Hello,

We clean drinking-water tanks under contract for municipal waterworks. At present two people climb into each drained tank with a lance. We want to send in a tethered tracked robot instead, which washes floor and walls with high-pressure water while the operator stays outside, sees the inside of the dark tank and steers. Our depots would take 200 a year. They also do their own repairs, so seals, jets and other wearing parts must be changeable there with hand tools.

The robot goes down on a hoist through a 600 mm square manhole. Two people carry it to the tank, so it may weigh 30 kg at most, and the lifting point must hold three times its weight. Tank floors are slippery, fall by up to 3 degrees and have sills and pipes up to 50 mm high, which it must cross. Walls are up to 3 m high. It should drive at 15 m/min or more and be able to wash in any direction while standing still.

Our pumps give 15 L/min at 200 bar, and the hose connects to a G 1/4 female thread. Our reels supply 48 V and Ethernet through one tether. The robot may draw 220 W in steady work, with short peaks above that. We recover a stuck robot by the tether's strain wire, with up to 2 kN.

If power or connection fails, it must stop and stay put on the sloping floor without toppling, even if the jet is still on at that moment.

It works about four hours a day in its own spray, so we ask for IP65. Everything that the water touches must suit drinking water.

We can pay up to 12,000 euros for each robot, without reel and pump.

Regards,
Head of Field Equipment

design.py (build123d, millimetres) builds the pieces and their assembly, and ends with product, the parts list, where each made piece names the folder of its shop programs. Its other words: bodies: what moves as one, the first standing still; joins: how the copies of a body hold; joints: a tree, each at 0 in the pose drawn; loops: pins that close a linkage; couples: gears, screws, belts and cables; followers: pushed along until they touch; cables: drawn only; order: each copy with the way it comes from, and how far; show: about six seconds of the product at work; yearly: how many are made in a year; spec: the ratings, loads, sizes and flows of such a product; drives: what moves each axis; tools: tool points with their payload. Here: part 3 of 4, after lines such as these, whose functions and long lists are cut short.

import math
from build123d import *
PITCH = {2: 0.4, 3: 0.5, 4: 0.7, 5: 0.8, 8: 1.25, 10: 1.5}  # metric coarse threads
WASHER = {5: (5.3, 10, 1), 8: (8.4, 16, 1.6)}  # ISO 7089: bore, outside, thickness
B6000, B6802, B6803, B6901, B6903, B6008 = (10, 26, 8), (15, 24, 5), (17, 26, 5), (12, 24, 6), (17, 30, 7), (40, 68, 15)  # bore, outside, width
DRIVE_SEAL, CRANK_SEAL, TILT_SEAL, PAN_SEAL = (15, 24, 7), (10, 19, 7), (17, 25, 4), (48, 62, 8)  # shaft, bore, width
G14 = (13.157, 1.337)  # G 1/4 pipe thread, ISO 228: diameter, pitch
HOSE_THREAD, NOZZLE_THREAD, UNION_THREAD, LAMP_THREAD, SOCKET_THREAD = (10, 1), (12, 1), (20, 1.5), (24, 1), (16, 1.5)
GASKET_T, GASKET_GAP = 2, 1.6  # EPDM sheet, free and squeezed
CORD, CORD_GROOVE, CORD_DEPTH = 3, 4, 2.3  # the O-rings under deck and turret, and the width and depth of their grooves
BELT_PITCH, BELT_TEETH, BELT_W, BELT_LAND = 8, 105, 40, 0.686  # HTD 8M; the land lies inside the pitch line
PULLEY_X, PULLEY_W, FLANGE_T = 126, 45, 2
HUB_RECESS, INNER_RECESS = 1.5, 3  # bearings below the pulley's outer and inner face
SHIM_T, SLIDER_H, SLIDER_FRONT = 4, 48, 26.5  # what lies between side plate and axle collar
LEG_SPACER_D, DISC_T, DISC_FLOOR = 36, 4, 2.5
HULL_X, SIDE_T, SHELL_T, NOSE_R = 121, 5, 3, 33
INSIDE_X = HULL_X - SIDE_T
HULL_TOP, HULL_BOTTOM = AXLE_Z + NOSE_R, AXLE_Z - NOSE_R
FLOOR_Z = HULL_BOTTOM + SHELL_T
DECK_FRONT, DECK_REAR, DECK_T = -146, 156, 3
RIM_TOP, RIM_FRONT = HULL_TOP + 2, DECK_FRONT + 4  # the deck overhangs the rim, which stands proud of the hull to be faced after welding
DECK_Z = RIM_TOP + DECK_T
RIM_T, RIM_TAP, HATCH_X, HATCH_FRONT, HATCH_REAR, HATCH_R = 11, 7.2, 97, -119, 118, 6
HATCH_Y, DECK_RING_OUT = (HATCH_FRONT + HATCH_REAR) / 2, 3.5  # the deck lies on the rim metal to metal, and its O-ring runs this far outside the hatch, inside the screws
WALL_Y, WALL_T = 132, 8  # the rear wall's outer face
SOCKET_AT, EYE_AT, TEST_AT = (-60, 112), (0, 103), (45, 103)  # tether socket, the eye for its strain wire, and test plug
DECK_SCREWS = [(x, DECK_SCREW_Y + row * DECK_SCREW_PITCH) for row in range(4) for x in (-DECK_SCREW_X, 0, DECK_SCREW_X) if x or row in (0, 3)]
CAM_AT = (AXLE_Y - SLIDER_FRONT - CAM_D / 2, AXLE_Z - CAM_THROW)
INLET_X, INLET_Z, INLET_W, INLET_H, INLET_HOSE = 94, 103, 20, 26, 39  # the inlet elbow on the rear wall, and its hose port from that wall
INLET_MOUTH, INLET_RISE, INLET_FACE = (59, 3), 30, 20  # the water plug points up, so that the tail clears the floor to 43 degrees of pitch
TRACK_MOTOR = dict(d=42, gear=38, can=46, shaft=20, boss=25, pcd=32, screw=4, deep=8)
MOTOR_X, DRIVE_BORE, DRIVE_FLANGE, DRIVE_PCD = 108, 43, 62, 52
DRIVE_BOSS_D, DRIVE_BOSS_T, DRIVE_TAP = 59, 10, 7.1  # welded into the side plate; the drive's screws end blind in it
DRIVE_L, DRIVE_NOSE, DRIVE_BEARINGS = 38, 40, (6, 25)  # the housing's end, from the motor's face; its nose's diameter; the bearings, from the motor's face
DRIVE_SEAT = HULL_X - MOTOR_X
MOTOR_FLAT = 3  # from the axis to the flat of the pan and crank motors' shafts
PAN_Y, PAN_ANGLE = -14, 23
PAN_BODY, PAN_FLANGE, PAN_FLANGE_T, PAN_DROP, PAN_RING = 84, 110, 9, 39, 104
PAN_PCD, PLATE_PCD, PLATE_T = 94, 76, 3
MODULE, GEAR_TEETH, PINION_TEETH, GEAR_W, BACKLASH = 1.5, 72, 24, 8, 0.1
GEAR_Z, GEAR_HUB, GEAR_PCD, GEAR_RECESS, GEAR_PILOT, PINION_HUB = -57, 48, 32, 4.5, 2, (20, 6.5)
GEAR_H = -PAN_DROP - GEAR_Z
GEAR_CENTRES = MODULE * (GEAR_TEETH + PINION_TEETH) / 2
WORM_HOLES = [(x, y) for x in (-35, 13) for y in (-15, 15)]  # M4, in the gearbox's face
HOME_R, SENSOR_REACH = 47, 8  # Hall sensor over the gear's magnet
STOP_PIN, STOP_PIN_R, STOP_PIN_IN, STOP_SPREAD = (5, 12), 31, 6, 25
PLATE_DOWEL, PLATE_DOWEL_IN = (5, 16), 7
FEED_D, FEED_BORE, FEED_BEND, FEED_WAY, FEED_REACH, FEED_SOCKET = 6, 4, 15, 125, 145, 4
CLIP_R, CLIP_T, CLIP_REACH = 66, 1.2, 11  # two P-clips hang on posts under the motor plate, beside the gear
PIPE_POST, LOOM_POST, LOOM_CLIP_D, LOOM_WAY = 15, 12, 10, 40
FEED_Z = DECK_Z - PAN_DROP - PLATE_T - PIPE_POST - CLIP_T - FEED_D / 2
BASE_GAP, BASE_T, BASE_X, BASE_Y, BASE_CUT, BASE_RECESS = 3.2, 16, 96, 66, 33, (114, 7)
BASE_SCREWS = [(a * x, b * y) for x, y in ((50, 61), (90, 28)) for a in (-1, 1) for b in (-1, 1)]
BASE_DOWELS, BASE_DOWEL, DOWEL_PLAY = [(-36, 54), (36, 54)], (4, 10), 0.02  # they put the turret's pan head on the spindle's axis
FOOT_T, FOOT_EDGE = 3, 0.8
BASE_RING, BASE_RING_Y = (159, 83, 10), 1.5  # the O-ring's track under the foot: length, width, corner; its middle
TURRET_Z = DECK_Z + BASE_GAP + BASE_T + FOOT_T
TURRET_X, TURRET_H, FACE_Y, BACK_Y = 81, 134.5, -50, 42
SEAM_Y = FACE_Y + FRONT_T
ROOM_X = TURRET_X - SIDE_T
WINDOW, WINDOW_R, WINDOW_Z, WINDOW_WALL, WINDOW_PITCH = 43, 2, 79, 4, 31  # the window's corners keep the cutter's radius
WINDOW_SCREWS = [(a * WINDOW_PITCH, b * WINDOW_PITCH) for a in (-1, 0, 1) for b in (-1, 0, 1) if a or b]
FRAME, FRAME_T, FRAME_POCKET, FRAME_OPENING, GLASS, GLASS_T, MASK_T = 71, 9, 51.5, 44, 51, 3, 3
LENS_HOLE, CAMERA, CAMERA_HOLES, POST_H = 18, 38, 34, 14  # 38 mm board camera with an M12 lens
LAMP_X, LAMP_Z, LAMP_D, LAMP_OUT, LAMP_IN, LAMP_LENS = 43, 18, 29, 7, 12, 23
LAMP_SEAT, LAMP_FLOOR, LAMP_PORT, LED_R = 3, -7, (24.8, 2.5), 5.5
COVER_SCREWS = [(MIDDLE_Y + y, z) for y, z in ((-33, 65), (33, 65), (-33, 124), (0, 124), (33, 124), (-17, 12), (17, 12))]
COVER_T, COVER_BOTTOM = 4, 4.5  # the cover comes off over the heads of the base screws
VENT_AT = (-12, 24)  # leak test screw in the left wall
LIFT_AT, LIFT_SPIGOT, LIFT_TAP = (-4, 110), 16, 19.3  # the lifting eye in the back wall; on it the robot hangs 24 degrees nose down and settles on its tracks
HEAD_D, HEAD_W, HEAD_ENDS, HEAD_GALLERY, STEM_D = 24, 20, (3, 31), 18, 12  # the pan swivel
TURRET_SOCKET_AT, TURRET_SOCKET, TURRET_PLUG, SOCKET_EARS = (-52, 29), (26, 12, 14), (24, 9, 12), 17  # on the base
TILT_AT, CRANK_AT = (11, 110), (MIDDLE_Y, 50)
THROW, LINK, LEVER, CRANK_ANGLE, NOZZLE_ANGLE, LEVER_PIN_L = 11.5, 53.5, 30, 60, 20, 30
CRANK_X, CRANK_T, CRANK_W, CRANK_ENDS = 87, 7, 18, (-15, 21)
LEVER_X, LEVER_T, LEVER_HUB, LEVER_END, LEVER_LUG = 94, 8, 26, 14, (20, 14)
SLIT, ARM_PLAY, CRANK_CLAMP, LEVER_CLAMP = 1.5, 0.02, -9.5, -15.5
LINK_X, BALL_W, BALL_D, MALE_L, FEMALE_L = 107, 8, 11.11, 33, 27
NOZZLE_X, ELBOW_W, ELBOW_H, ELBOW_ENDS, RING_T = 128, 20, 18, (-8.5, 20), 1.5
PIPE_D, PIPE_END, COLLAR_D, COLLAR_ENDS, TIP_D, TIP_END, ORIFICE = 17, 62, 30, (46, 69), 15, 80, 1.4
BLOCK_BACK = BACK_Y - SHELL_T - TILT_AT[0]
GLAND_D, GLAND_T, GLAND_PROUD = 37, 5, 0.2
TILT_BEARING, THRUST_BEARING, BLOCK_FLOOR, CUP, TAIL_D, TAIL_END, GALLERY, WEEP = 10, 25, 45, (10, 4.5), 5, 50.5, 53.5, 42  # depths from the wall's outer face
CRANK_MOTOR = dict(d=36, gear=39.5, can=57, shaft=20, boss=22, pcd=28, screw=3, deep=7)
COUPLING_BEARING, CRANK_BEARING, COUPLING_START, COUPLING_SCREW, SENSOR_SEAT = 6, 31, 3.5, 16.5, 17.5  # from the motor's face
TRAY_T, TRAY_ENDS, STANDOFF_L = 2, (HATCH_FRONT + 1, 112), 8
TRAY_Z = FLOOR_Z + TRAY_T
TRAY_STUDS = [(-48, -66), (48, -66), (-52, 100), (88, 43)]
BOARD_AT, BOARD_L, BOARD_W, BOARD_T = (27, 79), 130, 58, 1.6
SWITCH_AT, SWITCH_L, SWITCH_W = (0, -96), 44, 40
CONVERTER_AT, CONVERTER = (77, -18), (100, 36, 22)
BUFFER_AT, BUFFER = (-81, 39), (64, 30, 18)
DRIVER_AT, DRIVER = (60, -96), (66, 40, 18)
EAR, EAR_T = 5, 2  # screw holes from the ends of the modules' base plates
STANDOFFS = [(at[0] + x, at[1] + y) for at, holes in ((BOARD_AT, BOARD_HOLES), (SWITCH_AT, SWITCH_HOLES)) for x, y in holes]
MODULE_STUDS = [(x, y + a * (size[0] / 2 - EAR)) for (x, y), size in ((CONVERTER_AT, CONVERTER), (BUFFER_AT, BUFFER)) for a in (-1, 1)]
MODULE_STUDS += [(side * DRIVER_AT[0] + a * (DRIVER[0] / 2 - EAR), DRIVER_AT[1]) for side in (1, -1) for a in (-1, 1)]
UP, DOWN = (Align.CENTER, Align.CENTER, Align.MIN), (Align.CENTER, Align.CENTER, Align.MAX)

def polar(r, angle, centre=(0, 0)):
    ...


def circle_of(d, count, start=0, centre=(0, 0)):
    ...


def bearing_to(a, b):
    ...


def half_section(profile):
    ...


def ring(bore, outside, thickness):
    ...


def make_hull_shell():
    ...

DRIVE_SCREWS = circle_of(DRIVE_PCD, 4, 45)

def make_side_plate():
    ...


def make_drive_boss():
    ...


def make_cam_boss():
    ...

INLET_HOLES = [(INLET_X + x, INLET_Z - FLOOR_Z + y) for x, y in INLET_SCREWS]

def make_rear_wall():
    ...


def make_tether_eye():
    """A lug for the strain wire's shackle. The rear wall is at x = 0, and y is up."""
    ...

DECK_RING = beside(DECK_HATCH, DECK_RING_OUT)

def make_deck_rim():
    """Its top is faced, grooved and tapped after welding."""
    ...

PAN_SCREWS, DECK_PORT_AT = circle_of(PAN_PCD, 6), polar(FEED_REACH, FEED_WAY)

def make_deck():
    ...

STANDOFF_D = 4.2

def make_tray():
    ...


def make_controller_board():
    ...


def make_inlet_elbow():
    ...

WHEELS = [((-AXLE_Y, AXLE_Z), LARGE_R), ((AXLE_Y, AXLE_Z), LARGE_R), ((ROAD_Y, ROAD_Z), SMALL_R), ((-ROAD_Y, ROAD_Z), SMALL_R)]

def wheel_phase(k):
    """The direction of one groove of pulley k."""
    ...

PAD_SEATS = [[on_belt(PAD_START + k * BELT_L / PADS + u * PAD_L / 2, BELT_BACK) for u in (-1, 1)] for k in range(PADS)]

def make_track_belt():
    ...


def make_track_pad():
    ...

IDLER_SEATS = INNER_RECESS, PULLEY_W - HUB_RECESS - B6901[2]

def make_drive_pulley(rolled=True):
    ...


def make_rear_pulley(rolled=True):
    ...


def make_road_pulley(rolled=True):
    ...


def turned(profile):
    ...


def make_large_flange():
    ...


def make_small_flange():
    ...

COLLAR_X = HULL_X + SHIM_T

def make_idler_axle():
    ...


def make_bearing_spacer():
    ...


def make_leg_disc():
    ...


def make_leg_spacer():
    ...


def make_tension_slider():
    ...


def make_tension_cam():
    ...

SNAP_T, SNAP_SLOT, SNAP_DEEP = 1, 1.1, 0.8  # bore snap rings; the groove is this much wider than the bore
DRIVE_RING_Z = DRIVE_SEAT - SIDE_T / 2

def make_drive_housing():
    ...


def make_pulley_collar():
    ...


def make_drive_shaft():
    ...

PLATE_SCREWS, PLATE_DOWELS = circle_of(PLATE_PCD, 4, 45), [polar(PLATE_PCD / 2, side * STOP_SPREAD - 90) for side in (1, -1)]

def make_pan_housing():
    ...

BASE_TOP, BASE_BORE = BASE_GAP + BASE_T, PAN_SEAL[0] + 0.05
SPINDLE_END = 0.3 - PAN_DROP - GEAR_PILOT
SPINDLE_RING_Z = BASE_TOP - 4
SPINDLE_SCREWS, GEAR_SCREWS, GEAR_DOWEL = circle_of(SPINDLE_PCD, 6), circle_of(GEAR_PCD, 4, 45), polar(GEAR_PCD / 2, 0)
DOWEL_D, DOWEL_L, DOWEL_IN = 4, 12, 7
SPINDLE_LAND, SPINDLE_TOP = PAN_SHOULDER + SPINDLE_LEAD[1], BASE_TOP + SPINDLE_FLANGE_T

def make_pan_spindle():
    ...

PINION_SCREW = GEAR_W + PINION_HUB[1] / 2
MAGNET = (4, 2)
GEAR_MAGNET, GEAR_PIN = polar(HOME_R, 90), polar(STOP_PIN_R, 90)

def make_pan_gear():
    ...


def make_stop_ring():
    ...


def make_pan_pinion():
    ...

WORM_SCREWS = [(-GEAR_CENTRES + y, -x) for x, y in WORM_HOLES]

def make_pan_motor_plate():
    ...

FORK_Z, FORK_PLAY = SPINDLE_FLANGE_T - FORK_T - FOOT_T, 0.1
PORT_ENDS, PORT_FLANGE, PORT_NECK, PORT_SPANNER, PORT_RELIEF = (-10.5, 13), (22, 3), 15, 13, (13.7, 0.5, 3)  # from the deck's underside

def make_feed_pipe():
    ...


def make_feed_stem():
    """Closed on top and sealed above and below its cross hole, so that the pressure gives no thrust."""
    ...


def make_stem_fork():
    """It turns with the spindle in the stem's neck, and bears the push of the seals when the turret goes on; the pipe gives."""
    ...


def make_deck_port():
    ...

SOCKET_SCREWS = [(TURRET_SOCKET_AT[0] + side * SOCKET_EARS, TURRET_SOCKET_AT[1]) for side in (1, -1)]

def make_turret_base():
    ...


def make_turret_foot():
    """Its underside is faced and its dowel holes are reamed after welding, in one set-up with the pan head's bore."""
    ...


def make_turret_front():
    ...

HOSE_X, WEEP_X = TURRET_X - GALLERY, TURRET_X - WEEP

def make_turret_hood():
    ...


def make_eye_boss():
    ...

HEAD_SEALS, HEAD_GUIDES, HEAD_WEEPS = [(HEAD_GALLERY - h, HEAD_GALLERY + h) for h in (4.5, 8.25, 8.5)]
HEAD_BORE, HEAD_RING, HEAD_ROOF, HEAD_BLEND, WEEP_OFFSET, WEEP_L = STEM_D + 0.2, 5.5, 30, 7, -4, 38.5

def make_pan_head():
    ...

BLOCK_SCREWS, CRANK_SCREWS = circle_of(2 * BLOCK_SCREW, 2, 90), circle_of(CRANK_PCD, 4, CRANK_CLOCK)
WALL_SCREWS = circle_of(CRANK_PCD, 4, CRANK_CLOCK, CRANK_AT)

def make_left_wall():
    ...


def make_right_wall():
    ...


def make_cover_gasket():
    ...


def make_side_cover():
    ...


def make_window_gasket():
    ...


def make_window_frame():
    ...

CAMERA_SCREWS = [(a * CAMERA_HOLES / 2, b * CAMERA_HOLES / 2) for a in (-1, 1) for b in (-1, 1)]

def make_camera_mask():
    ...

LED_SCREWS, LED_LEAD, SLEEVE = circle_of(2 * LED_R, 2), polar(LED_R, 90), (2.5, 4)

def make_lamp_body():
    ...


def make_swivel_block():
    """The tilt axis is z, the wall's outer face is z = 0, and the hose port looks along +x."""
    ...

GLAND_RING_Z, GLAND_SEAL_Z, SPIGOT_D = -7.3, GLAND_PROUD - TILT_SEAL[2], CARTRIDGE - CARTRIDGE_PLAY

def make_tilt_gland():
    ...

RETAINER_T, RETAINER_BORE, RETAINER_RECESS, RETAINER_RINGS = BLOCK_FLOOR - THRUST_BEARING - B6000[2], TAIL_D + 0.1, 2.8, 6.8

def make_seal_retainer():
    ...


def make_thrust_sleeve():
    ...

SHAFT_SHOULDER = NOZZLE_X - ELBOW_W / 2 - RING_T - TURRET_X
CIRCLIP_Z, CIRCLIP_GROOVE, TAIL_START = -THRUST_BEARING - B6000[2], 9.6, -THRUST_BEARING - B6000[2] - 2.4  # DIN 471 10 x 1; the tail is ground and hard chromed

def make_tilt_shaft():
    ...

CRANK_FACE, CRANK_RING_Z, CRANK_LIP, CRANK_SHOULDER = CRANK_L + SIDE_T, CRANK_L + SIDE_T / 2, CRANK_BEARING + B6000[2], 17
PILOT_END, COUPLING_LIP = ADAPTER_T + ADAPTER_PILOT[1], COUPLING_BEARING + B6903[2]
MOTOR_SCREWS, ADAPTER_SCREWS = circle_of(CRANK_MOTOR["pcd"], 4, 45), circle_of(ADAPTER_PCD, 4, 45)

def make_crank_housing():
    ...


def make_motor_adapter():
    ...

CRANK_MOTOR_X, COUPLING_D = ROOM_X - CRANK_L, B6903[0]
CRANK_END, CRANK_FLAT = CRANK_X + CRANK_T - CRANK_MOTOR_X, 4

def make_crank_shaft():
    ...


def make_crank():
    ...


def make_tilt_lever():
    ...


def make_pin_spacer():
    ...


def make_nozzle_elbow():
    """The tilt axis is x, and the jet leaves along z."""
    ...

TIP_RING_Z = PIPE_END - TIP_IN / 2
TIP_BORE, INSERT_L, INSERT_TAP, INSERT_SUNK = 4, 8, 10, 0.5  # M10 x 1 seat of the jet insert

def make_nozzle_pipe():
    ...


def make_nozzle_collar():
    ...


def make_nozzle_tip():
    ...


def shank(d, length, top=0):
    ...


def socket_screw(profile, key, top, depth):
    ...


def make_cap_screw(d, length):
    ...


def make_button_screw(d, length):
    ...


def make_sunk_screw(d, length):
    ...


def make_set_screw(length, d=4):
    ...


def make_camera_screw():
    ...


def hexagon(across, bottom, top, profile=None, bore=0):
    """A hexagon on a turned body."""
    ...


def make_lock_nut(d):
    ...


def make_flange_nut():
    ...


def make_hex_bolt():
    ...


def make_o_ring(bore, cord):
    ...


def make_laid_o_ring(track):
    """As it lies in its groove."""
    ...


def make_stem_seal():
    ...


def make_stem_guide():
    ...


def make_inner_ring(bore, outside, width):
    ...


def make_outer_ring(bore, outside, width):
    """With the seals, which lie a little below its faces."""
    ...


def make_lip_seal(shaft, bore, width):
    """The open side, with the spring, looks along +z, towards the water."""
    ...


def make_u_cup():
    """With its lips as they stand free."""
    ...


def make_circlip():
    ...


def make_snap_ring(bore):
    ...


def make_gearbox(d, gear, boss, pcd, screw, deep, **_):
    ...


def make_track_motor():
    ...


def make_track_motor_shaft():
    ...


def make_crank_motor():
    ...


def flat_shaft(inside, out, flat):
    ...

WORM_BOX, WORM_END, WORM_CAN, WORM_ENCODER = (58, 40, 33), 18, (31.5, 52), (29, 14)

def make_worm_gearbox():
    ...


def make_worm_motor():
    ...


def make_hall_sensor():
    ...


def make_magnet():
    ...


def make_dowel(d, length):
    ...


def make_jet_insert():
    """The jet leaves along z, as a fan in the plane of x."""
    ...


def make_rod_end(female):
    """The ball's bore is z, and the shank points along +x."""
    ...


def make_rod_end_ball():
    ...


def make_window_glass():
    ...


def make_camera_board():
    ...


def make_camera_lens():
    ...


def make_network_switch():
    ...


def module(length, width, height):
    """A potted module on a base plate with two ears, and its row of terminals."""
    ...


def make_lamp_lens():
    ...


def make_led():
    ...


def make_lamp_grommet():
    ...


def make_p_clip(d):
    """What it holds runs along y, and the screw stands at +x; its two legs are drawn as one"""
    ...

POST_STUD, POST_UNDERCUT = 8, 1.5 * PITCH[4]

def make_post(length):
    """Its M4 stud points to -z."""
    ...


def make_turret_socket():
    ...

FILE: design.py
def make_turret_plug():
    with BuildPart() as plug:
        Box(*TURRET_PLUG, align=UP)
        Box(TURRET_PLUG[0] - 2.1, TURRET_PLUG[1] - 2.1, 5.8, align=DOWN)
    return plug.part


def make_weld_stud():
    return turned([(0, 0), (5.5, 0), (5.5, 1, 0.25), (3.5, 1), (3.5, 2), (4, 2), (4, 10, 0.4), (0, 10)])


def make_clinch_stud():
    return turned([(0, 0), (3, 0), (3, 10, 0.3), (0, 10)])


def make_eye_bolt():
    with BuildPart() as bolt:
        revolve(half_section([*shank(10, 17), (25, 0), (25, 3.6), (6, 8), (0, 8)]), axis=Axis.Z)
        with Locations(Location((0, 0, 22.5), (90, 0, 0))):
            Torus(17.5, 5)
    return bolt.part


def make_test_plug():
    return socket_screw([*shank(10, 8), (14, 0), (14, 3, 0.5), (0, 3)], 5, 3, 5)


HOSE_END_L, SOCKET_L, PLUG_L = 28, 20, 66


def make_hose_end():
    return hexagon(14, 4, 10, [*shank(HOSE_THREAD[0], 8), (14, 0), (14, 4), (10.5, 4), (10.5, HOSE_END_L, 0.8), (0, HOSE_END_L)], 4)


def make_inlet_plug():
    return hexagon(19, 0, 7, [*shank(G14[0], 11.5), (14.2, 0), (14.2, 13), (11.5, 14.5), (11.5, 17), (14.2, 18.5), (14.2, 26, 1), (0, 26)], 7)


def make_tether_socket():
    return hexagon(22, 0, 6, [(0, -14), (12, -14), (12, -10), (SOCKET_THREAD[0], -10), (SOCKET_THREAD[0], SOCKET_L), (0, SOCKET_L)])


def make_tether_plug():
    """Coupling nut, potted shell and bend guard."""
    return turned([(SOCKET_THREAD[0], -12), (24, -12, 1), (24, 4, 1), (21, 4), (21, 26), (13, 34), (11, PLUG_L - 12), (0, PLUG_L - 12), (0, 0), (SOCKET_THREAD[0], 0)])


# ================================================================ places
SIDES = (1, -1)  # left, right
TURRET = Pos(0, PAN_Y, TURRET_Z) * Rot(0, 0, PAN_ANGLE)
DECK = Pos(0, PAN_Y, DECK_Z)
SPINDLE = DECK * Rot(0, 0, PAN_ANGLE)
FLIP = Rot(180, 0, 0)


def across(side, x, at, turn=0):
    """On a side, x from the middle and at (y, z): z points outward, and x is turned up from +y."""
    return Location(Plane(origin=(side * x, *at), x_dir=(0, *polar(1, turn)), z_dir=(side, 0, 0)))


def z(height):
    return Pos(0, 0, height)


def forward(y, x=0, height=0):
    """In the turret, looking out of its face."""
    return TURRET * Location(Plane(origin=(x, y, height), x_dir=(1, 0, 0), z_dir=(0, -1, 0)))


def rearward(x, y, height):
    return Location(Plane(origin=(x, y, height), x_dir=(1, 0, 0), z_dir=(0, 1, 0)))


def sideways(x, at=(0, 0), turn=0):
    """In the turret, looking out of its left wall."""
    return TURRET * across(1, x, at, turn)


def pad_place(side, seat):
    (a, b), turn = seat, bearing_to(*seat)
    return Location(Plane(origin=(side * (PULLEY_X + PULLEY_W / 2), (a[0] + b[0]) / 2, (a[1] + b[1]) / 2), x_dir=(0, *polar(1, turn)), z_dir=(0, *polar(1, turn + 90))))


def lever_pin(crank_pin):
    reach = math.dist(TILT_AT, crank_pin)
    return polar(LEVER, bearing_to(TILT_AT, crank_pin) - math.degrees(math.acos((LEVER ** 2 + reach ** 2 - LINK ** 2) / (2 * LEVER * reach))), TILT_AT)


CRANK_PIN = polar(THROW, CRANK_ANGLE, CRANK_AT)
LEVER_PIN = lever_pin(CRANK_PIN)
LEVER_ANGLE, LINK_ANGLE = bearing_to(TILT_AT, LEVER_PIN), bearing_to(CRANK_PIN, LEVER_PIN)
NOZZLE = TURRET * Location(Plane(origin=(NOZZLE_X, *TILT_AT), x_dir=(1, 0, 0), z_dir=(0, *polar(1, 180 - NOZZLE_ANGLE))))
CRANK = sideways(CRANK_X, CRANK_AT, CRANK_ANGLE)
LEVER_PLACE = sideways(LEVER_X + LEVER_T, TILT_AT, LEVER_ANGLE) * FLIP
CRANK_DRIVE = sideways(CRANK_MOTOR_X, CRANK_AT)
CRANK_AXLE = sideways(CRANK_MOTOR_X, CRANK_AT, CRANK_ANGLE)
SWIVEL = sideways(TURRET_X, TILT_AT)
INLET = across(1, INLET_X, (WALL_Y, INLET_Z))
INLET_PORT = rearward(INLET_X, WALL_Y + INLET_MOUTH[0], INLET_Z + INLET_MOUTH[1]) * Rot(INLET_RISE, 0, 0)
BULKHEAD = DECK * Pos(*DECK_PORT_AT, -DECK_T)
HOSE_PORTS = [Pos(INLET_X, WALL_Y + INLET_HOSE, INLET_Z + INLET_H / 2), BULKHEAD * z(PORT_ENDS[1]),
              TURRET * rearward(0, BACK_Y, HEAD_GALLERY), TURRET * rearward(HOSE_X, TILT_AT[0] + BLOCK_BACK, TILT_AT[1])]
SOCKET, TEST_PORT = [rearward(x, WALL_Y, height) for x, height in (SOCKET_AT, TEST_AT)]
TETHER_EYE = across(1, EYE_AT[0], (WALL_Y, EYE_AT[1]))
INLET_HEADS = [rearward(x, WALL_Y - WALL_T, FLOOR_Z + height) * FLIP for x, height in INLET_HOLES]
LIFT = TURRET * rearward(LIFT_AT[0], BACK_Y, LIFT_AT[1])
CONNECTOR = TURRET * Pos(*TURRET_SOCKET_AT, -FOOT_T)
WINDOW_PLACE = forward(FACE_Y + WINDOW_WALL + GASKET_GAP, 0, WINDOW_Z)
CAMERA_PLACE = WINDOW_PLACE * z(-GLASS_T - MASK_T - POST_H) * FLIP
LAMPS = [forward(FACE_Y, side * LAMP_X, LAMP_Z) for side in SIDES]
DRIVES = [across(side, MOTOR_X, WHEELS[0][0]) for side in SIDES]
DRIVE_AXLES = [across(side, MOTOR_X, WHEELS[0][0], wheel_phase(0)) for side in SIDES]
PULLEYS = [across(side, PULLEY_X, WHEELS[k][0], wheel_phase(k)) for k in range(4) for side in SIDES]  # drive, rear, rear road, front road
AXLES = [across(side, COLLAR_X, WHEELS[k][0]) for k in (1, 2, 3) for side in SIDES]
PINION_TURN = 180 / PINION_TEETH - PAN_ANGLE * GEAR_TEETH / PINION_TEETH
PINION = DECK * Pos(-GEAR_CENTRES, 0, GEAR_Z) * Rot(0, 0, PINION_TURN)
WORM = DECK * Pos(-GEAR_CENTRES, 0, -PAN_DROP) * Rot(0, 0, -90) * FLIP

CLIPS = [DECK * Rot(0, 0, way) * Pos(CLIP_R, 0, -PAN_DROP - PLATE_T - post) * Rot(0, 0, 90) * FLIP for way, post in ((FEED_WAY, PIPE_POST), (LOOM_WAY, LOOM_POST))]
COVER_X = -TURRET_X - GASKET_GAP - COVER_T
TO_X, TO_Y = Rot(0, 90, 0), Rot(-90, 0, 0)
SQUEEZE = (GASKET_T - GASKET_GAP) / 2

if __name__ == "__main__":
    side_plate, belt, pad = make_side_plate(), make_track_belt(), make_track_pad()
    drive_pulley, rear_pulley, road_pulley = make_drive_pulley(), make_rear_pulley(), make_road_pulley()
    large_flange, small_flange, axle, spacer = make_large_flange(), make_small_flange(), make_idler_axle(), make_bearing_spacer()
    leg_spacer, leg_disc, slider, cam = make_leg_spacer(), make_leg_disc(), make_tension_slider(), make_tension_cam()
    drive_housing, drive_shaft, lamp_body = make_drive_housing(), make_drive_shaft(), make_lamp_body()
    cap = {size: make_cap_screw(*size) for size in ((2, 6), (3, 6), (3, 10), (4, 6), (4, 8), (4, 10), (4, 12), (4, 16), (4, 20), (4, 45), (5, 10), (5, 12), (5, 16), (5, 25), (8, 16))}
    inner = {size: make_inner_ring(*size) for size in (B6000, B6802, B6803, B6901, B6903, B6008)}
    outer = {size: make_outer_ring(*size) for size in inner}
    lock_nut, washer, bonded_seal, eye_bolt = make_lock_nut(3), {d: ring(*WASHER[d]) for d in WASHER}, ring(5.7, 9, 1), make_eye_bolt()
    assembly = Compound(children=[
        # hull
        z(HULL_BOTTOM) * make_hull_shell(),  # Hull shell-1
        *[across(1, x, (0, 0)) * side_plate for x in (INSIDE_X, -HULL_X)],  # Side plate
        *[across(side, HULL_X, CAM_AT) * make_cam_boss() for side in SIDES],  # Cam boss
        *[across(side, HULL_X - DRIVE_BOSS_T, WHEELS[0][0], 90 - 90 * side) * make_drive_boss() for side in SIDES],  # Drive boss
        Pos(0, WALL_Y, FLOOR_Z) * Rot(90, 0, 0) * make_rear_wall(),  # Rear wall-1
        z(RIM_TOP - RIM_T) * make_deck_rim(),  # Deck rim-1
        Pos(0, HATCH_Y, RIM_TOP - CORD_DEPTH / 2) * make_laid_o_ring(DECK_RING),  # Deck O-ring-1
        z(DECK_Z - DECK_T) * make_deck(),  # Deck-1
        *[Pos(x, y, DECK_Z) * bonded_seal for x, y in DECK_SCREWS],  # Deck seal
        *[Pos(x, y, DECK_Z + 1) * cap[5, 10] for x, y in DECK_SCREWS],  # Deck screw
        SOCKET * z(RING_T) * make_tether_socket(),  # Tether socket-1
        *[at * ring(16.2, 20, RING_T) for at in (SOCKET, BULKHEAD * z(-RING_T))],  # Socket ring
        SOCKET * z(RING_T + SOCKET_L) * make_tether_plug(),  # Tether plug-1
        TETHER_EYE * make_tether_eye(),  # Tether eye-1
        TEST_PORT * z(1) * make_test_plug(),  # Test plug-1
        *[at * ring(10.2, 13.5, 1) for at in (TEST_PORT, *HOSE_PORTS)],  # Port ring
        INLET * make_inlet_elbow(),  # Inlet elbow-1
        *[at * bonded_seal for at in INLET_HEADS],  # Inlet seal
        *[at * z(1) * cap[5, 16] for at in INLET_HEADS],  # Inlet screw
        INLET_PORT * ring(13.4, 18, RING_T),  # Inlet ring-1
        INLET_PORT * z(RING_T) * make_inlet_plug(),  # Inlet plug-1
        *[at * z(1) * make_hose_end() for at in HOSE_PORTS],  # Hose end
        # electrics
        *[Pos(x, y, FLOOR_Z) * make_weld_stud() for x, y in TRAY_STUDS],  # Weld stud
        z(FLOOR_Z) * make_tray(),  # Tray-1
        *[Pos(x, y, TRAY_Z) * make_flange_nut() for x, y in TRAY_STUDS],  # Tray nut
        *[Pos(x, y, FLOOR_Z) * ring(3, STANDOFF_D, STANDOFF_L) for x, y in STANDOFFS],  # Standoff
        *[Pos(x, y, FLOOR_Z) * make_clinch_stud() for x, y in MODULE_STUDS],  # Clinch stud
        Pos(*BOARD_AT, FLOOR_Z + STANDOFF_L) * make_controller_board(),  # Controller board-1
        Pos(*SWITCH_AT, FLOOR_Z + STANDOFF_L) * make_network_switch(),  # Network switch-1
        *[Pos(x, y, FLOOR_Z + STANDOFF_L + BOARD_T) * cap[3, 6] for x, y in STANDOFFS],  # Board screw
        Pos(*CONVERTER_AT, TRAY_Z) * Rot(0, 0, -90) * module(*CONVERTER),  # Converter-1
        Pos(*BUFFER_AT, TRAY_Z) * Rot(0, 0, 90) * module(*BUFFER),  # Buffer-1
        *[Pos(side * DRIVER_AT[0], DRIVER_AT[1], TRAY_Z) * module(*DRIVER) for side in SIDES],  # Track driver
        *[Pos(x, y, TRAY_Z + EAR_T) * lock_nut for x, y in MODULE_STUDS],  # Module nut
        # track drives
        *[at * drive_housing for at in DRIVES],  # Drive housing
        *[at * z(DRIVE_RING_Z) * make_o_ring(40, 1.5) for at in DRIVES],  # Drive O-ring
        *[at * Pos(x, y, DRIVE_SEAT + SHIM_T) * make_sunk_screw(4, 10) for at in DRIVES for x, y in DRIVE_SCREWS],  # Drive screw
        *[at * make_gearbox(**TRACK_MOTOR) for at in DRIVES],  # Track gearbox
        *[at * make_track_motor() for at in DRIVES],  # Track motor
        *[at * make_track_motor_shaft() for at in DRIVE_AXLES],  # Track motor shaft
        *[at * Pos(x, y, DRIVE_L) * ring(4.2, 8, 1) for at in DRIVES for x, y in circle_of(TRACK_MOTOR["pcd"], 4, 45)],  # Screw ring
        *[at * Pos(x, y, DRIVE_L + 1) * cap[4, 45] for at in DRIVES for x, y in circle_of(TRACK_MOTOR["pcd"], 4, 45)],  # Track motor screw
        *[at * drive_shaft for at in DRIVE_AXLES],  # Drive shaft
        *[at * z(h) * inner[B6802] for at in DRIVES for h in DRIVE_BEARINGS],  # Drive bearing inner
        *[at * z(h) * outer[B6802] for at in DRIVES for h in DRIVE_BEARINGS],  # Drive bearing outer
        *[at * z(DRIVE_BEARINGS[0] - SNAP_T) * make_snap_ring(B6802[1]) for at in DRIVES],  # Drive snap ring
        *[at * z(DRIVE_L - DRIVE_SEAL[2]) * make_lip_seal(*DRIVE_SEAL) for at in DRIVES],  # Drive seal
        # pulleys and belts
        *[at * make_pulley_collar() for at in DRIVE_AXLES],  # Pulley collar
        *[at * drive_pulley for at in PULLEYS[:2]],  # Drive pulley
        *[at * rear_pulley for at in PULLEYS[2:4]],  # Rear pulley
        *[at * road_pulley for at in PULLEYS[4:]],  # Road pulley
        *[at * end * large_flange for at in PULLEYS[:4] for end in (z(FLANGE_T) * FLIP, z(PULLEY_W - FLANGE_T))],  # Large flange
        *[at * end * small_flange for at in PULLEYS[4:] for end in (z(FLANGE_T) * FLIP, z(PULLEY_W - FLANGE_T))],  # Small flange
        *[at * axle for at in AXLES],  # Idler axle
        *[at * z(h) * inner[B6901] for at in PULLEYS[2:] for h in IDLER_SEATS],  # Idler bearing inner
        *[at * z(h) * outer[B6901] for at in PULLEYS[2:] for h in IDLER_SEATS],  # Idler bearing outer
        *[at * z(INNER_RECESS + B6901[2]) * spacer for at in PULLEYS[2:]],  # Bearing spacer
        *[at * z(PULLEY_W - HUB_RECESS) * washer[8] for at in PULLEYS],  # Pulley washer
        *[at * z(PULLEY_W - HUB_RECESS + WASHER[8][2]) * cap[8, 16] for at in PULLEYS],  # Pulley screw
        *[at * z(-SHIM_T) * leg_spacer for at in AXLES[2:]],  # Leg spacer
        *[at * z(-SHIM_T - SIDE_T) * FLIP * leg_disc for at in AXLES[2:]],  # Leg disc
        *[at * z(-SHIM_T - SIDE_T - DISC_FLOOR) * FLIP * make_button_screw(8, 16) for at in AXLES[2:]],  # Leg screw
        *[at * z(-SHIM_T) * slider for at in AXLES[:2]],  # Tension slider
        *[at * z(-SHIM_T - SIDE_T - 2) * ring(8.4, 24, 2) for at in AXLES[:2]],  # Rear washer
        *[at * z(-SHIM_T - SIDE_T - 2) * FLIP * make_hex_bolt() for at in AXLES[:2]],  # Rear bolt
        *[across(1, x, CAM_AT) * cam for x in (HULL_X, -COLLAR_X)],  # Tension cam
        *[across(side, COLLAR_X, CAM_AT) * make_button_screw(5, 10) for side in SIDES],  # Cam screw
        *[across(1, side * (PULLEY_X + PULLEY_W / 2) - BELT_W / 2, (0, 0)) * belt for side in SIDES],  # Track belt
        *[pad_place(side, seat) * pad for side in SIDES for seat in PAD_SEATS],  # Track pad
        # pan
        DECK * make_pan_housing(),  # Pan housing-1
        DECK * z(0.8) * make_o_ring(PAN_RING, 2),  # Housing O-ring-1
        *[DECK * Pos(x, y, -DECK_T) * FLIP * cap[4, 8] for x, y in PAN_SCREWS],  # Housing screw
        DECK * z(PAN_FLANGE_T - PAN_SEAL[2]) * make_lip_seal(*PAN_SEAL),  # Pan seal-1
        *[DECK * z(k * B6008[2] - PAN_DROP) * inner[B6008] for k in (1, 0)],  # Pan bearing inner
        *[DECK * z(k * B6008[2] - PAN_DROP) * outer[B6008] for k in (1, 0)],  # Pan bearing outer
        DECK * z(-PAN_DROP - PLATE_T) * make_pan_motor_plate(),  # Pan motor plate-1
        *[DECK * Pos(x, y, PLATE_DOWEL_IN - PAN_DROP - PLATE_DOWEL[1]) * make_dowel(*PLATE_DOWEL) for x, y in PLATE_DOWELS],  # Plate dowel
        *[DECK * Pos(x, y, -PAN_DROP - PLATE_T) * FLIP * cap[4, 8] for x, y in PLATE_SCREWS + WORM_SCREWS],  # Plate screw
        WORM * make_worm_gearbox(),  # Pan gearbox-1
        WORM * make_worm_motor(),  # Pan motor-1
        PINION * z(GEAR_H) * FLIP * flat_shaft(WORM_BOX[2], 15, 12),  # Pan motor shaft-1
        PINION * make_pan_pinion(),  # Pan pinion-1
        PINION * Pos(MOTOR_FLAT + 6, 0, PINION_SCREW) * TO_X * make_set_screw(6),  # Pinion set screw-1
        SPINDLE * make_pan_spindle(),  # Pan spindle-1
        SPINDLE * z(SPINDLE_RING_Z) * make_o_ring(45, 1.5),  # Spindle O-ring-1
        *[SPINDLE * Pos(x, y, SPINDLE_TOP) * cap[4, 10] for x, y in SPINDLE_SCREWS],  # Spindle screw
        SPINDLE * z(GEAR_Z) * make_pan_gear(),  # Pan gear-1
        *[SPINDLE * Pos(x, y, GEAR_Z + GEAR_RECESS) * FLIP * cap[4, 20] for x, y in GEAR_SCREWS],  # Gear screw
        SPINDLE * Pos(*GEAR_DOWEL, SPINDLE_END - DOWEL_L / 2) * make_dowel(DOWEL_D, DOWEL_L),  # Gear dowel-1
        SPINDLE * Pos(*GEAR_PIN, GEAR_Z + GEAR_W - STOP_PIN_IN) * make_dowel(*STOP_PIN),  # Stop pin-1
        DECK * z(GEAR_Z + GEAR_W) * Rot(0, 0, -90) * make_stop_ring(),  # Stop ring-1
        SPINDLE * Pos(*GEAR_MAGNET, GEAR_Z + GEAR_W - MAGNET[1]) * make_magnet(),  # Magnet-1
        DECK * Pos(*GEAR_MAGNET, -PAN_DROP) * make_hall_sensor(),  # Hall sensor-1
        SPINDLE * z(BASE_GAP) * make_turret_base(),  # Turret base-1
        *[SPINDLE * Pos(x, y, BASE_TOP - DOWEL_IN) * make_dowel(*BASE_DOWEL) for x, y in BASE_DOWELS],  # Base dowel
        # water and leads through the pan axis
        Pos(0, PAN_Y, FEED_Z) * Rot(0, 0, FEED_WAY) * make_feed_pipe(),  # Feed pipe-1
        Pos(0, PAN_Y, TURRET_Z) * make_feed_stem(),  # Feed stem-1
        TURRET * z(FORK_Z) * make_stem_fork(),  # Stem fork-1
        BULKHEAD * make_deck_port(),  # Deck port-1
        BULKHEAD * z(DECK_T) * hexagon(24, 0, 8, bore=SOCKET_THREAD[0]),  # Port nut-1
        CLIPS[0] * Pos(CLIP_REACH, 0, -PIPE_POST) * make_post(PIPE_POST),  # Pipe post-1
        CLIPS[1] * Pos(CLIP_REACH, 0, -LOOM_POST) * make_post(LOOM_POST),  # Loom post-1
        CLIPS[0] * make_p_clip(FEED_D),  # Pipe clip-1
        CLIPS[1] * make_p_clip(LOOM_CLIP_D),  # Cable clip-1
        *[at * Pos(CLIP_REACH, 0, 2 * CLIP_T) * cap[4, 8] for at in CLIPS],  # Clip screw
        TURRET * make_pan_head(),  # Pan head-1
        *[TURRET * z(height) * make_stem_seal() for height in HEAD_SEALS],  # Stem seal
        *[TURRET * z(height) * make_stem_guide() for height in HEAD_GUIDES],  # Stem guide
        TURRET * z(HEAD_RING) * make_o_ring(STEM_D, 1.5),  # Stem O-ring-1
        CONNECTOR * make_turret_socket(),  # Turret socket-1
        *[TURRET * Pos(x, y, EAR_T - FOOT_T) * cap[3, 6] for x, y in SOCKET_SCREWS],  # Socket screw
        CONNECTOR * z(TURRET_SOCKET[2]) * make_turret_plug(),  # Turret plug-1
        # turret
        TURRET * Pos(0, BASE_RING_Y, -FOOT_T - CORD_DEPTH / 2) * make_laid_o_ring(BASE_RING),  # Base O-ring-1
        TURRET * z(-FOOT_T) * make_turret_foot(),  # Turret foot-1
        *[TURRET * Pos(x, y) * cap[4, 8] for x, y in BASE_SCREWS],  # Base screw
        forward(SEAM_Y) * make_turret_front(),  # Turret front-1
        TURRET * make_turret_hood(),  # Turret hood-1
        LIFT * make_eye_boss(),  # Eye boss-1
        LIFT * Rot(0, 0, 90) * eye_bolt,  # Lifting eye-1
        sideways(ROOM_X) * make_left_wall(),  # Left wall-1
        sideways(TURRET_X, VENT_AT) * ring(4.2, 8, 1),  # Vent ring-1
        sideways(TURRET_X + 1, VENT_AT) * cap[4, 6],  # Vent screw-1
        sideways(-TURRET_X) * make_right_wall(),  # Right wall-1
        sideways(-TURRET_X - GASKET_GAP - SQUEEZE) * make_cover_gasket(),  # Cover gasket-1
        sideways(COVER_X) * make_side_cover(),  # Side cover-1
        *[sideways(COVER_X - 1, at) * bonded_seal for at in COVER_SCREWS],  # Cover seal
        *[sideways(COVER_X - 1, at) * FLIP * cap[5, 12] for at in COVER_SCREWS],  # Cover screw
        WINDOW_PLACE * z(-SQUEEZE) * make_window_gasket(),  # Window gasket-1
        WINDOW_PLACE * make_window_frame(),  # Window frame-1
        WINDOW_PLACE * z(-GLASS_T) * make_window_glass(),  # Window glass-1
        WINDOW_PLACE * z(-GLASS_T) * FLIP * make_camera_mask(),  # Camera mask-1
        *[forward(FACE_Y, x, WINDOW_Z + h) * cap[3, 10] for x, h in WINDOW_SCREWS],  # Window screw
        CAMERA_PLACE * make_camera_board(),  # Camera board-1
        CAMERA_PLACE * FLIP * make_camera_lens(),  # Camera lens-1
        *[CAMERA_PLACE * Pos(x, y, BOARD_T) * make_camera_screw() for x, y in CAMERA_SCREWS],  # Camera screw
        *[at * lamp_body for at in LAMPS],  # Lamp body
        *[at * z(-LAMP_PORT[1] / 2) * make_o_ring(22, 1.5) for at in LAMPS],  # Lamp O-ring
        *[at * Pos(*LED_LEAD, -LAMP_IN) * make_lamp_grommet() for at in LAMPS],  # Lamp grommet
        *[at * z(LAMP_SEAT) * make_lamp_lens() for at in LAMPS],  # Lamp lens
        *[at * z(LAMP_FLOOR) * make_led() for at in LAMPS],  # LED
        *[at * Pos(x, y, LAMP_FLOOR + BOARD_T) * cap[2, 6] for at in LAMPS for x, y in LED_SCREWS],  # LED screw
        # crank drive
        *[sideways(TURRET_X, at) * ring(4.2, 8, 1) for at in WALL_SCREWS],  # Wall ring
        *[sideways(TURRET_X + 1, at) * cap[4, 12] for at in WALL_SCREWS],  # Wall screw
        CRANK_DRIVE * make_crank_housing(),  # Crank housing-1
        CRANK_DRIVE * z(CRANK_RING_Z) * make_o_ring(22, 1.5),  # Crank O-ring-1
        CRANK_DRIVE * make_motor_adapter(),  # Motor adapter-1
        *[CRANK_DRIVE * Pos(x, y) * FLIP * cap[3, 10] for x, y in ADAPTER_SCREWS],  # Adapter screw
        CRANK_DRIVE * make_gearbox(**CRANK_MOTOR),  # Crank gearbox-1
        CRANK_DRIVE * make_crank_motor(),  # Crank motor-1
        *[CRANK_DRIVE * Pos(x, y, PILOT_END) * make_sunk_screw(3, 10) for x, y in MOTOR_SCREWS],  # Crank motor screw
        CRANK_AXLE * Rot(0, 0, 90) * flat_shaft(CRANK_MOTOR["deep"], CRANK_MOTOR["shaft"], 15),  # Crank motor shaft-1
        CRANK_AXLE * make_crank_shaft(),  # Crank shaft-1
        CRANK_AXLE * Pos(0, MOTOR_FLAT + 5, COUPLING_SCREW) * TO_Y * make_set_screw(5),  # Set screw-1
        CRANK_AXLE * Pos(0, 0.3 - COUPLING_D / 2, COUPLING_SCREW) * TO_Y * make_magnet(),  # Magnet-2
        CRANK_DRIVE * Pos(0, -SENSOR_SEAT, COUPLING_SCREW) * Rot(90, 0, 0) * make_hall_sensor(),  # Hall sensor-2
        CRANK_DRIVE * z(COUPLING_BEARING) * inner[B6903],  # Coupling bearing inner-1
        CRANK_DRIVE * z(COUPLING_BEARING) * outer[B6903],  # Coupling bearing outer-1
        CRANK_DRIVE * z(CRANK_BEARING) * inner[B6000],  # Crank bearing inner-1
        CRANK_DRIVE * z(CRANK_BEARING) * outer[B6000],  # Crank bearing outer-1
        CRANK_DRIVE * z(CRANK_FACE - CRANK_SEAL[2]) * make_lip_seal(*CRANK_SEAL),  # Crank seal-1
        CRANK * make_crank(),  # Crank-1
        CRANK * Pos(0, CRANK_FLAT + 5, CRANK_T / 2) * TO_Y * make_set_screw(5),  # Set screw-2
        CRANK * Pos(CRANK_CLAMP, CRANK_W / 2, CRANK_T / 2) * TO_Y * cap[4, 16],  # Crank clamp screw-1
        CRANK * Pos(THROW, 0, CRANK_T) * make_pin_spacer(),  # Pin spacer-1
        sideways(LINK_X + BALL_W / 2, CRANK_PIN) * washer[5],  # Crank washer-1
        sideways(LINK_X + BALL_W / 2 + WASHER[5][2], CRANK_PIN) * cap[5, 25],  # Crank pin-1
        # link
        sideways(LINK_X, CRANK_PIN) * make_rod_end_ball(),  # Lower ball-1
        sideways(LINK_X, CRANK_PIN, LINK_ANGLE) * make_rod_end(True),  # Lower rod end-1
        sideways(LINK_X, CRANK_PIN, LINK_ANGLE) * Pos(FEMALE_L, 0, 0) * TO_X * hexagon(8, 0, 4.7, bore=5),  # Link nut-1
        sideways(LINK_X, LEVER_PIN, LINK_ANGLE + 180) * make_rod_end(False),  # Upper rod end-1
        sideways(LINK_X, LEVER_PIN) * make_rod_end_ball(),  # Upper ball-1
        # tilt shaft and nozzle
        SWIVEL * make_swivel_block(),  # Swivel block-1
        SWIVEL * z(-BLOCK_FLOOR) * FLIP * make_u_cup(),  # Swivel seal-1
        SWIVEL * z(-BLOCK_FLOOR) * make_seal_retainer(),  # Seal retainer-1
        *[SWIVEL * z(height) * make_o_ring(23, 1.5) for height in (RETAINER_RINGS - BLOCK_FLOOR, GLAND_RING_Z)],  # Cartridge O-ring
        SWIVEL * z(RETAINER_RINGS - BLOCK_FLOOR) * make_o_ring(TAIL_D, 1.5),  # Tail O-ring-1
        SWIVEL * z(CIRCLIP_Z - SNAP_T) * make_circlip(),  # Tilt circlip-1
        SWIVEL * z(CIRCLIP_Z) * inner[B6000],  # Thrust bearing inner-1
        SWIVEL * z(CIRCLIP_Z) * outer[B6000],  # Thrust bearing outer-1
        SWIVEL * z(-THRUST_BEARING) * make_thrust_sleeve(),  # Thrust sleeve-1
        SWIVEL * z(-TILT_BEARING - B6803[2]) * inner[B6803],  # Tilt bearing inner-1
        SWIVEL * z(-TILT_BEARING - B6803[2]) * outer[B6803],  # Tilt bearing outer-1
        SWIVEL * make_tilt_gland(),  # Tilt gland-1
        *[SWIVEL * Pos(x, y, GLAND_PROUD) * cap[4, 12] for x, y in BLOCK_SCREWS],  # Gland screw
        SWIVEL * z(GLAND_SEAL_Z) * make_lip_seal(*TILT_SEAL),  # Tilt seal-1
        SWIVEL * make_tilt_shaft(),  # Tilt shaft-1
        LEVER_PLACE * make_tilt_lever(),  # Tilt lever-1
        LEVER_PLACE * Pos(0, B6803[0] / 2 + 5, LEVER_T / 2) * TO_Y * make_set_screw(5),  # Set screw-3
        LEVER_PLACE * Pos(LEVER_CLAMP, LEVER_LUG[1] / 2, LEVER_T / 2) * TO_Y * cap[4, 12],  # Lever clamp screw-1
        sideways(LEVER_X + LEVER_T, LEVER_PIN) * washer[5],  # Lever washer-1
        sideways(LEVER_X + LEVER_PIN_L, LEVER_PIN) * make_set_screw(LEVER_PIN_L, 5),  # Lever pin-1
        sideways(LINK_X + BALL_W / 2, LEVER_PIN) * make_lock_nut(5),  # Lever nut-1
        *[at * ring(12.2, 16, RING_T) for at in (SWIVEL * z(SHAFT_SHOULDER), NOZZLE * z(ELBOW_ENDS[1]))],  # Nozzle ring

        NOZZLE * make_nozzle_elbow(),  # Nozzle elbow-1
        NOZZLE * make_nozzle_pipe(),  # Nozzle pipe-1
        NOZZLE * make_nozzle_tip(),  # Nozzle tip-1
        NOZZLE * z(TIP_END - INSERT_SUNK) * make_jet_insert(),  # Jet insert-1
        NOZZLE * z(TIP_RING_Z) * make_o_ring(7.5, 1.5),  # Tip O-ring-1
        NOZZLE * make_nozzle_collar(),  # Nozzle collar-1
    ])


# ================================================================ product
STAINLESS, BRUSHED = "stainless steel 304", "brushed stainless steel"


def made(material, finish, *names):
    return {name: {"folder": name.lower().replace(" ", "_"), "material": material, "finish": finish} for name in names}


def bought(what, material, finish, grams, **more):
    return {"bought": what, "material": material, "finish": finish, "grams": grams, **more}


def standard(sizes, **more):
    return {name: {"bought": size, **more} for name, size in sizes.items()}


def thread(male, size, start, end, at=(0, 0)):
    return {"male": male, "d": size[0], "pitch": size[1], "from": [*at, start], "to": [*at, end]}


def face_threads(spots, d, deep):
    return [thread(False, (d, PITCH[d]), 0, -deep, at) for at in spots]


def bearing(name, what, material="stainless steel", grams=None):
    more = [{"grams": g} for g in grams] if grams else [{}, {}]
    return {f"{name} bearing {ring}": {"bought": what, "material": material, "finish": "ground steel", **extra} for ring, extra in zip(("inner", "outer"), more)}


def lip_seal(size, grams):
    return bought("rotary shaft seal {} x {} x {}, type AS, FKM, stainless spring".format(*size), "rubber FKM", "black rubber", grams)


def copper_ring(size, grams):
    return bought(f"flat sealing ring DIN 7603 {size}, copper", "copper", "copper", grams)


def post(length, grams):
    threads = [thread(True, (4, PITCH[4]), -POST_UNDERCUT, -POST_STUD), thread(False, (4, PITCH[4]), length, length - POST_STUD)]
    return bought(f"male-female hexagon standoff M4 x {length} + 8, 7 across flats, brass", "brass", "brass", grams, threads=threads)


TRACK_UNIT = "brushless planetary gear motor 42 mm, 24 V, 60 W, 27:1, 112 rpm, 4.1 N m, Hall sensors, power-off brake, keyed shaft"
PAN_UNIT = "worm gear motor 24 V 10 rpm, 3.5 N m, 58 x 40, shaft 8 mm, encoder"
CRANK_UNIT = "planetary gear motor 36 mm, 24 V, 60 rpm, 3 N m"
CAMERA_UNIT = "network board camera 38 x 38, 5 megapixel, M12 lens, 12 V 2 W"
MALE_END, FEMALE_END = "stainless rod end M5, male, right-hand, bore 5, 4.2 kN", "stainless female rod end M5, right-hand, bore 5, 5.3 kN"

PIECES = {
    **made(STAINLESS, BRUSHED, "Hull shell", "Side plate", "Cam boss", "Drive boss", "Rear wall", "Tether eye", "Deck rim", "Deck", "Inlet elbow", "Drive housing", "Drive shaft", "Idler axle", "Bearing spacer", "Leg spacer",
           "Leg disc", "Tension slider", "Tension cam", "Pan housing", "Pan spindle", "Pan motor plate", "Stop ring", "Feed pipe", "Feed stem", "Deck port", "Pan head", "Turret base", "Turret foot", "Turret front",
           "Turret hood", "Eye boss", "Left wall", "Right wall", "Side cover", "Lamp body", "Swivel block", "Tilt gland", "Thrust sleeve", "Tilt shaft", "Crank shaft", "Crank", "Tilt lever", "Pin spacer",
           "Nozzle elbow", "Nozzle pipe", "Nozzle tip", "Pulley collar"),
    **made("aluminium 6061-T6", "anodised aluminium", "Drive pulley", "Rear pulley", "Road pulley", "Large flange", "Small flange", "Window frame", "Crank housing", "Motor adapter"),
    **made("aluminium 5052-H32", "aluminium", "Tray"),
    **made("steel C45", "blackened steel", "Pan gear", "Pan pinion"),
    **made("brass CW617N", "brass", "Nozzle collar", "Seal retainer"),
    **made("rubber EPDM", "black rubber", "Cover gasket", "Window gasket"),
    **made("phosphor bronze", "bronze", "Stem fork"),
    **made("rubber CR", "#a3242f rubber", "Track pad"),
    **made("ASA", "#e6cdbd plastic", "Camera mask"),
    **made("FR4", "green", "Controller board"),
    **standard({"Deck screw": "ISO4762 M5x10", "Inlet screw": "ISO4762 M5x16", "Cover screw": "ISO4762 M5x12", "Board screw": "ISO4762 M3x6", "Window screw": "ISO4762 M3x10",
                "Drive screw": "ISO10642 M4x10", "Track motor screw": "ISO4762 M4x45", "Pulley screw": "ISO4762 M8x16", "Pulley washer": "ISO7089 M8", "Leg screw": "ISO7380 M8x16",
                "Rear bolt": "ISO4017 M8x16", "Cam screw": "ISO7380 M5x10", "Housing screw": "ISO4762 M4x8", "Plate screw": "ISO4762 M4x8", "Spindle screw": "ISO4762 M4x10",
                "Gear screw": "ISO4762 M4x20", "Gear dowel": "ISO2338 4x12", "Base screw": "ISO4762 M4x8", "Wall screw": "ISO4762 M4x12", "Vent screw": "ISO4762 M4x6",
                "LED screw": "ISO4762 M2x6", "Camera screw": "TAPPING 2.2x6.5", "Crank motor screw": "ISO10642 M3x10", "Pinion set screw": "ISO4026 M4x6", "Set screw": "ISO4026 M4x5",
                "Crank clamp screw": "ISO4762 M4x16", "Lever clamp screw": "ISO4762 M4x12", "Crank pin": "ISO4762 M5x25", "Lever pin": "ISO4026 M5x30", "Lever washer": "ISO7089 M5",
                "Crank washer": "ISO7089 M5", "Port nut": "ISO4035 M16x1.5", "Clip screw": "ISO4762 M4x8", "Socket screw": "ISO4762 M3x6", "Adapter screw": "ISO4762 M3x10",
                "Gland screw": "ISO4762 M4x12", "Plate dowel": "ISO2338 5x16", "Stop pin": "ISO2338 5x12", "Base dowel": "ISO2338 4x10", "Lever nut": "ISO7040 M5",
                "Link nut": "ISO4032 M5", "Module nut": "ISO10511 M3", "Standoff": "STANDOFF M3x8", "Clinch stud": "STUD M3x10"}, material=STAINLESS, finish="stainless steel"),
    **standard({"Drive O-ring": "ORING 40x1.5", "Housing O-ring": f"ORING {PAN_RING}x2", "Spindle O-ring": "ORING 45x1.5", "Lamp O-ring": "ORING 22x1.5", "Crank O-ring": "ORING 22x1.5",
                "Cartridge O-ring": "ORING 23x1.5", "Tail O-ring": "ORING 5x1.5", "Stem O-ring": f"ORING {STEM_D}x1.5", "Tip O-ring": "ORING 7.5x1.5"},
               material="rubber EPDM", finish="black rubber"),  # the one on the tip is 90 Shore A
    "Base O-ring": bought(f"O-ring 145 x {CORD}, EPDM, laid in its groove", "rubber EPDM", "black rubber", 3.8),
    "Deck O-ring": bought(f"O-ring 275 x {CORD}, EPDM, laid in its groove", "rubber EPDM", "black rubber", 7.1),
    "Stem seal": bought("rotary rod seal 12 x 16.9 x 2.2, carbon-filled PTFE ring on an EPDM O-ring, 300 bar", "PTFE", "black plastic", 0.35, flexible=True),
    "Stem guide": bought("split rod guide strip 12 x 15.1 x 2.5, carbon-filled PTFE", "PTFE", "black plastic", 0.33, flexible=True),
    "Tray nut": bought("serrated flange nut M4, stainless A2", STAINLESS, "stainless steel", 1.5, threads=[thread(False, (4, 0.7), 0, 4.6)]),
    **{name: bought("bonded seal M5, 5.7 x 9 x 1, stainless ring with EPDM lip", STAINLESS, "stainless steel", 0.25) for name in ("Cover seal", "Deck seal", "Inlet seal")},
    **{name: bought(f"nylon P-clip {d} mm, 10 wide, M4", "PA6", "black plastic", grams, flexible=True) for name, d, grams in (("Pipe clip", FEED_D, 0.6), ("Cable clip", LOOM_CLIP_D, 0.8))},
    "Pipe post": post(PIPE_POST, 5.41), "Loom post": post(LOOM_POST, 4.3),
    "Turret socket": bought("keyed rectangular socket with mounting ears, 16 ways, 5 A", "PA6", "black plastic", 6),
    "Turret plug": bought("keyed and latched rectangular plug, 16 ways, 5 A", "PA6", "black plastic", 4),
    **standard({"Magnet": "MAGNET 4x2"}),
    **bearing("Drive", "BEARING 6802"), **bearing("Idler", "BEARING 6901"), **bearing("Crank", "BEARING 6000"), **bearing("Coupling", "BEARING 6903"),
    **bearing("Tilt", "BEARING 6803"), **bearing("Thrust", "BEARING 6000"),
    **bearing("Pan", "sealed ball bearing 6008-2RS, stainless, 40 x 68 x 15", grams=(70, 120)),
    "Drive seal": lip_seal(DRIVE_SEAL, 4), "Pan seal": lip_seal(PAN_SEAL, 20), "Crank seal": lip_seal(CRANK_SEAL, 3), "Tilt seal": lip_seal(TILT_SEAL, 2.2),
    "Swivel seal": bought("spring-energised rotary seal 5 x 10 x 4, carbon-filled PTFE with a stainless spring, 250 bar", "PTFE", "black plastic", 0.4, flexible=True),
    "Jet insert": bought("flat-fan jet insert, 25 degrees, size 045 (15 L/min at 200 bar), M10 x 1, hexagon socket 4, hardened to 55 HRC", "stainless steel 420", "stainless steel", 4,
                         threads=[thread(True, HOSE_THREAD, 0, -INSERT_L)]),
    "Drive snap ring": bought("bore snap ring 24 x 1, groove 24.8 x 1.1", "stainless spring steel 301", "steel", 0.9, flexible=True),
    "Tilt circlip": bought("shaft circlip DIN 471 10 x 1, groove 9.6 x 1.1, stainless", "stainless spring steel 301", "steel", 0.4, flexible=True),
    **{name: copper_ring("4 x 8 x 1", 0.3) for name in ("Screw ring", "Vent ring", "Wall ring")}, "Port ring": copper_ring("10 x 13.5 x 1", 0.6), "Nozzle ring": copper_ring("12 x 16 x 1.5", 1.1),
    "Inlet ring": copper_ring("13 x 18 x 1.5", 1.5), "Socket ring": copper_ring("16 x 20 x 1.5", 1.5),
    "Rear washer": bought("large washer ISO 7093 M8, 8.4 x 24 x 2", STAINLESS, "stainless steel", 6.3),
    "Weld stud": bought("weld stud M4 x 10, ISO 13918 PT, stainless A2", STAINLESS, "stainless steel", 0.9, threads=[thread(True, (4, 0.7), 2, 10)]),
    "Lifting eye": bought("eye bolt DIN580 M10, 230 kg, stainless A2", STAINLESS, "stainless steel", 100, threads=[thread(True, (10, 1.5), 0, -17)]),
    "Test plug": bought("screw plug DIN908 M10x1, stainless, hexagon socket 5", STAINLESS, "stainless steel", 7.3, threads=[thread(True, HOSE_THREAD, 0, -8)]),
    "Hose end": bought("crimped swivel end, M10 x 1 male, of a braided PTFE pressure hose DN4, 275 bar", STAINLESS, "stainless steel", 24, threads=[thread(True, HOSE_THREAD, 0, -8)]),
    "Inlet plug": bought("pressure washer quick plug 3/8 inch, G 1/4 male, 275 bar", STAINLESS, "stainless steel", 35, threads=[thread(True, G14, 0, -11.5)]),
    "Tether socket": bought("sealed bulkhead socket M16 x 1.5, 2 x 10 A and Ethernet, IP68", STAINLESS, "stainless steel", 50, threads=[thread(True, SOCKET_THREAD, 0, -10), thread(True, (16, 1), 8, SOCKET_L)]),
    "Tether plug": bought("sealed tether plug with bend guard, 2 x 10 A and Ethernet, IP68", STAINLESS, "stainless steel", 90, threads=[thread(False, (16, 1), -12, 0)]),
    "Track belt": bought("timing belt round-tooth 8 mm (HTD 8M), 40 wide, endless, 840 long, 105 teeth", "rubber CR", "black rubber", 190),
    "Track gearbox": bought(TRACK_UNIT, "steel and zinc", "steel", 290, threads=face_threads(circle_of(TRACK_MOTOR["pcd"], 4, 45), 4, TRACK_MOTOR["deep"])),
    "Track motor": bought(TRACK_UNIT, "aluminium and steel", "black paint", 440),
    "Track motor shaft": bought(TRACK_UNIT, "steel C45", "steel", 12),
    "Pan gearbox": bought(PAN_UNIT, "zinc alloy", "zinc alloy", 230, threads=face_threads(WORM_HOLES, 4, 6)),
    "Pan motor": bought(PAN_UNIT, "nickel steel", "nickel", 170),
    "Pan motor shaft": bought(PAN_UNIT, "steel", "steel", 18.7),
    "Crank gearbox": bought(CRANK_UNIT, "steel and zinc", "steel", 181.7, threads=face_threads(circle_of(CRANK_MOTOR["pcd"], 4, 45), 3, CRANK_MOTOR["deep"])),
    "Crank motor": bought(CRANK_UNIT, "zinc steel", "grey zinc steel", 215),
    "Crank motor shaft": bought(CRANK_UNIT, "steel C45", "steel", 11),
    "Upper rod end": bought(MALE_END, STAINLESS, "stainless steel", 9.2, threads=[{"male": True, "d": 5, "pitch": 0.8, "from": [MALE_L, 0, 0], "to": [MALE_L - 20, 0, 0]}]),
    "Upper ball": bought(MALE_END, "stainless steel 420", "chrome", 3.8),
    "Lower rod end": bought(FEMALE_END, STAINLESS, "stainless steel", 12.2, threads=[{"male": False, "d": 5, "pitch": 0.8, "from": [FEMALE_L, 0, 0], "to": [FEMALE_L - 11, 0, 0]}]),
    "Lower ball": bought(FEMALE_END, "stainless steel 420", "chrome", 3.8),
    "Hall sensor": bought("Hall switch M5, screw-in, 5 V, open collector", "brass", "nickel", 4, threads=[thread(True, (5, 0.8), 0, -SENSOR_REACH)]),
    "Camera board": bought(CAMERA_UNIT, "FR4", "green", 12),
    "Camera lens": bought(CAMERA_UNIT, "ABS", "black plastic", 8),
    "Window glass": bought("toughened glass pane 51 x 51 x 3", "glass", "clear", 19),
    "Lamp grommet": bought("push-in cable bush 2.5 x 4 x 5", "silicone", "black rubber", 0.08),
    "Lamp lens": bought("plano-convex lens 23 mm, f 35", "glass", "clear", 4),
    "LED": bought("white LED 1.5 W, 500 mA, on a 16 mm aluminium-core board", "aluminium", "white", 1.2),
    "Converter": bought("potted DC converter 48 V to 24 V, 300 W, 12.5 A, fused, current limited", "aluminium", "aluminium", 150),
    "Buffer": bought("potted supercapacitor buffer module 24 V, 0.3 F, 8 A peak, fused, with charge limiter and cell balancing", "aluminium", "black paint", 45),
    "Track driver": bought("brushless motor driver 24 V, 5 A, 8 A peak, Hall commutation, current limit, braking clamp", "aluminium", "black paint", 70),
    "Network switch": bought("Ethernet switch board, 3 ports and a serial port, 12 V 1 W", "FR4", "green", 18),
}

for name in ("Drive pulley", "Rear pulley", "Road pulley"):
    PIECES[name]["set"] = True
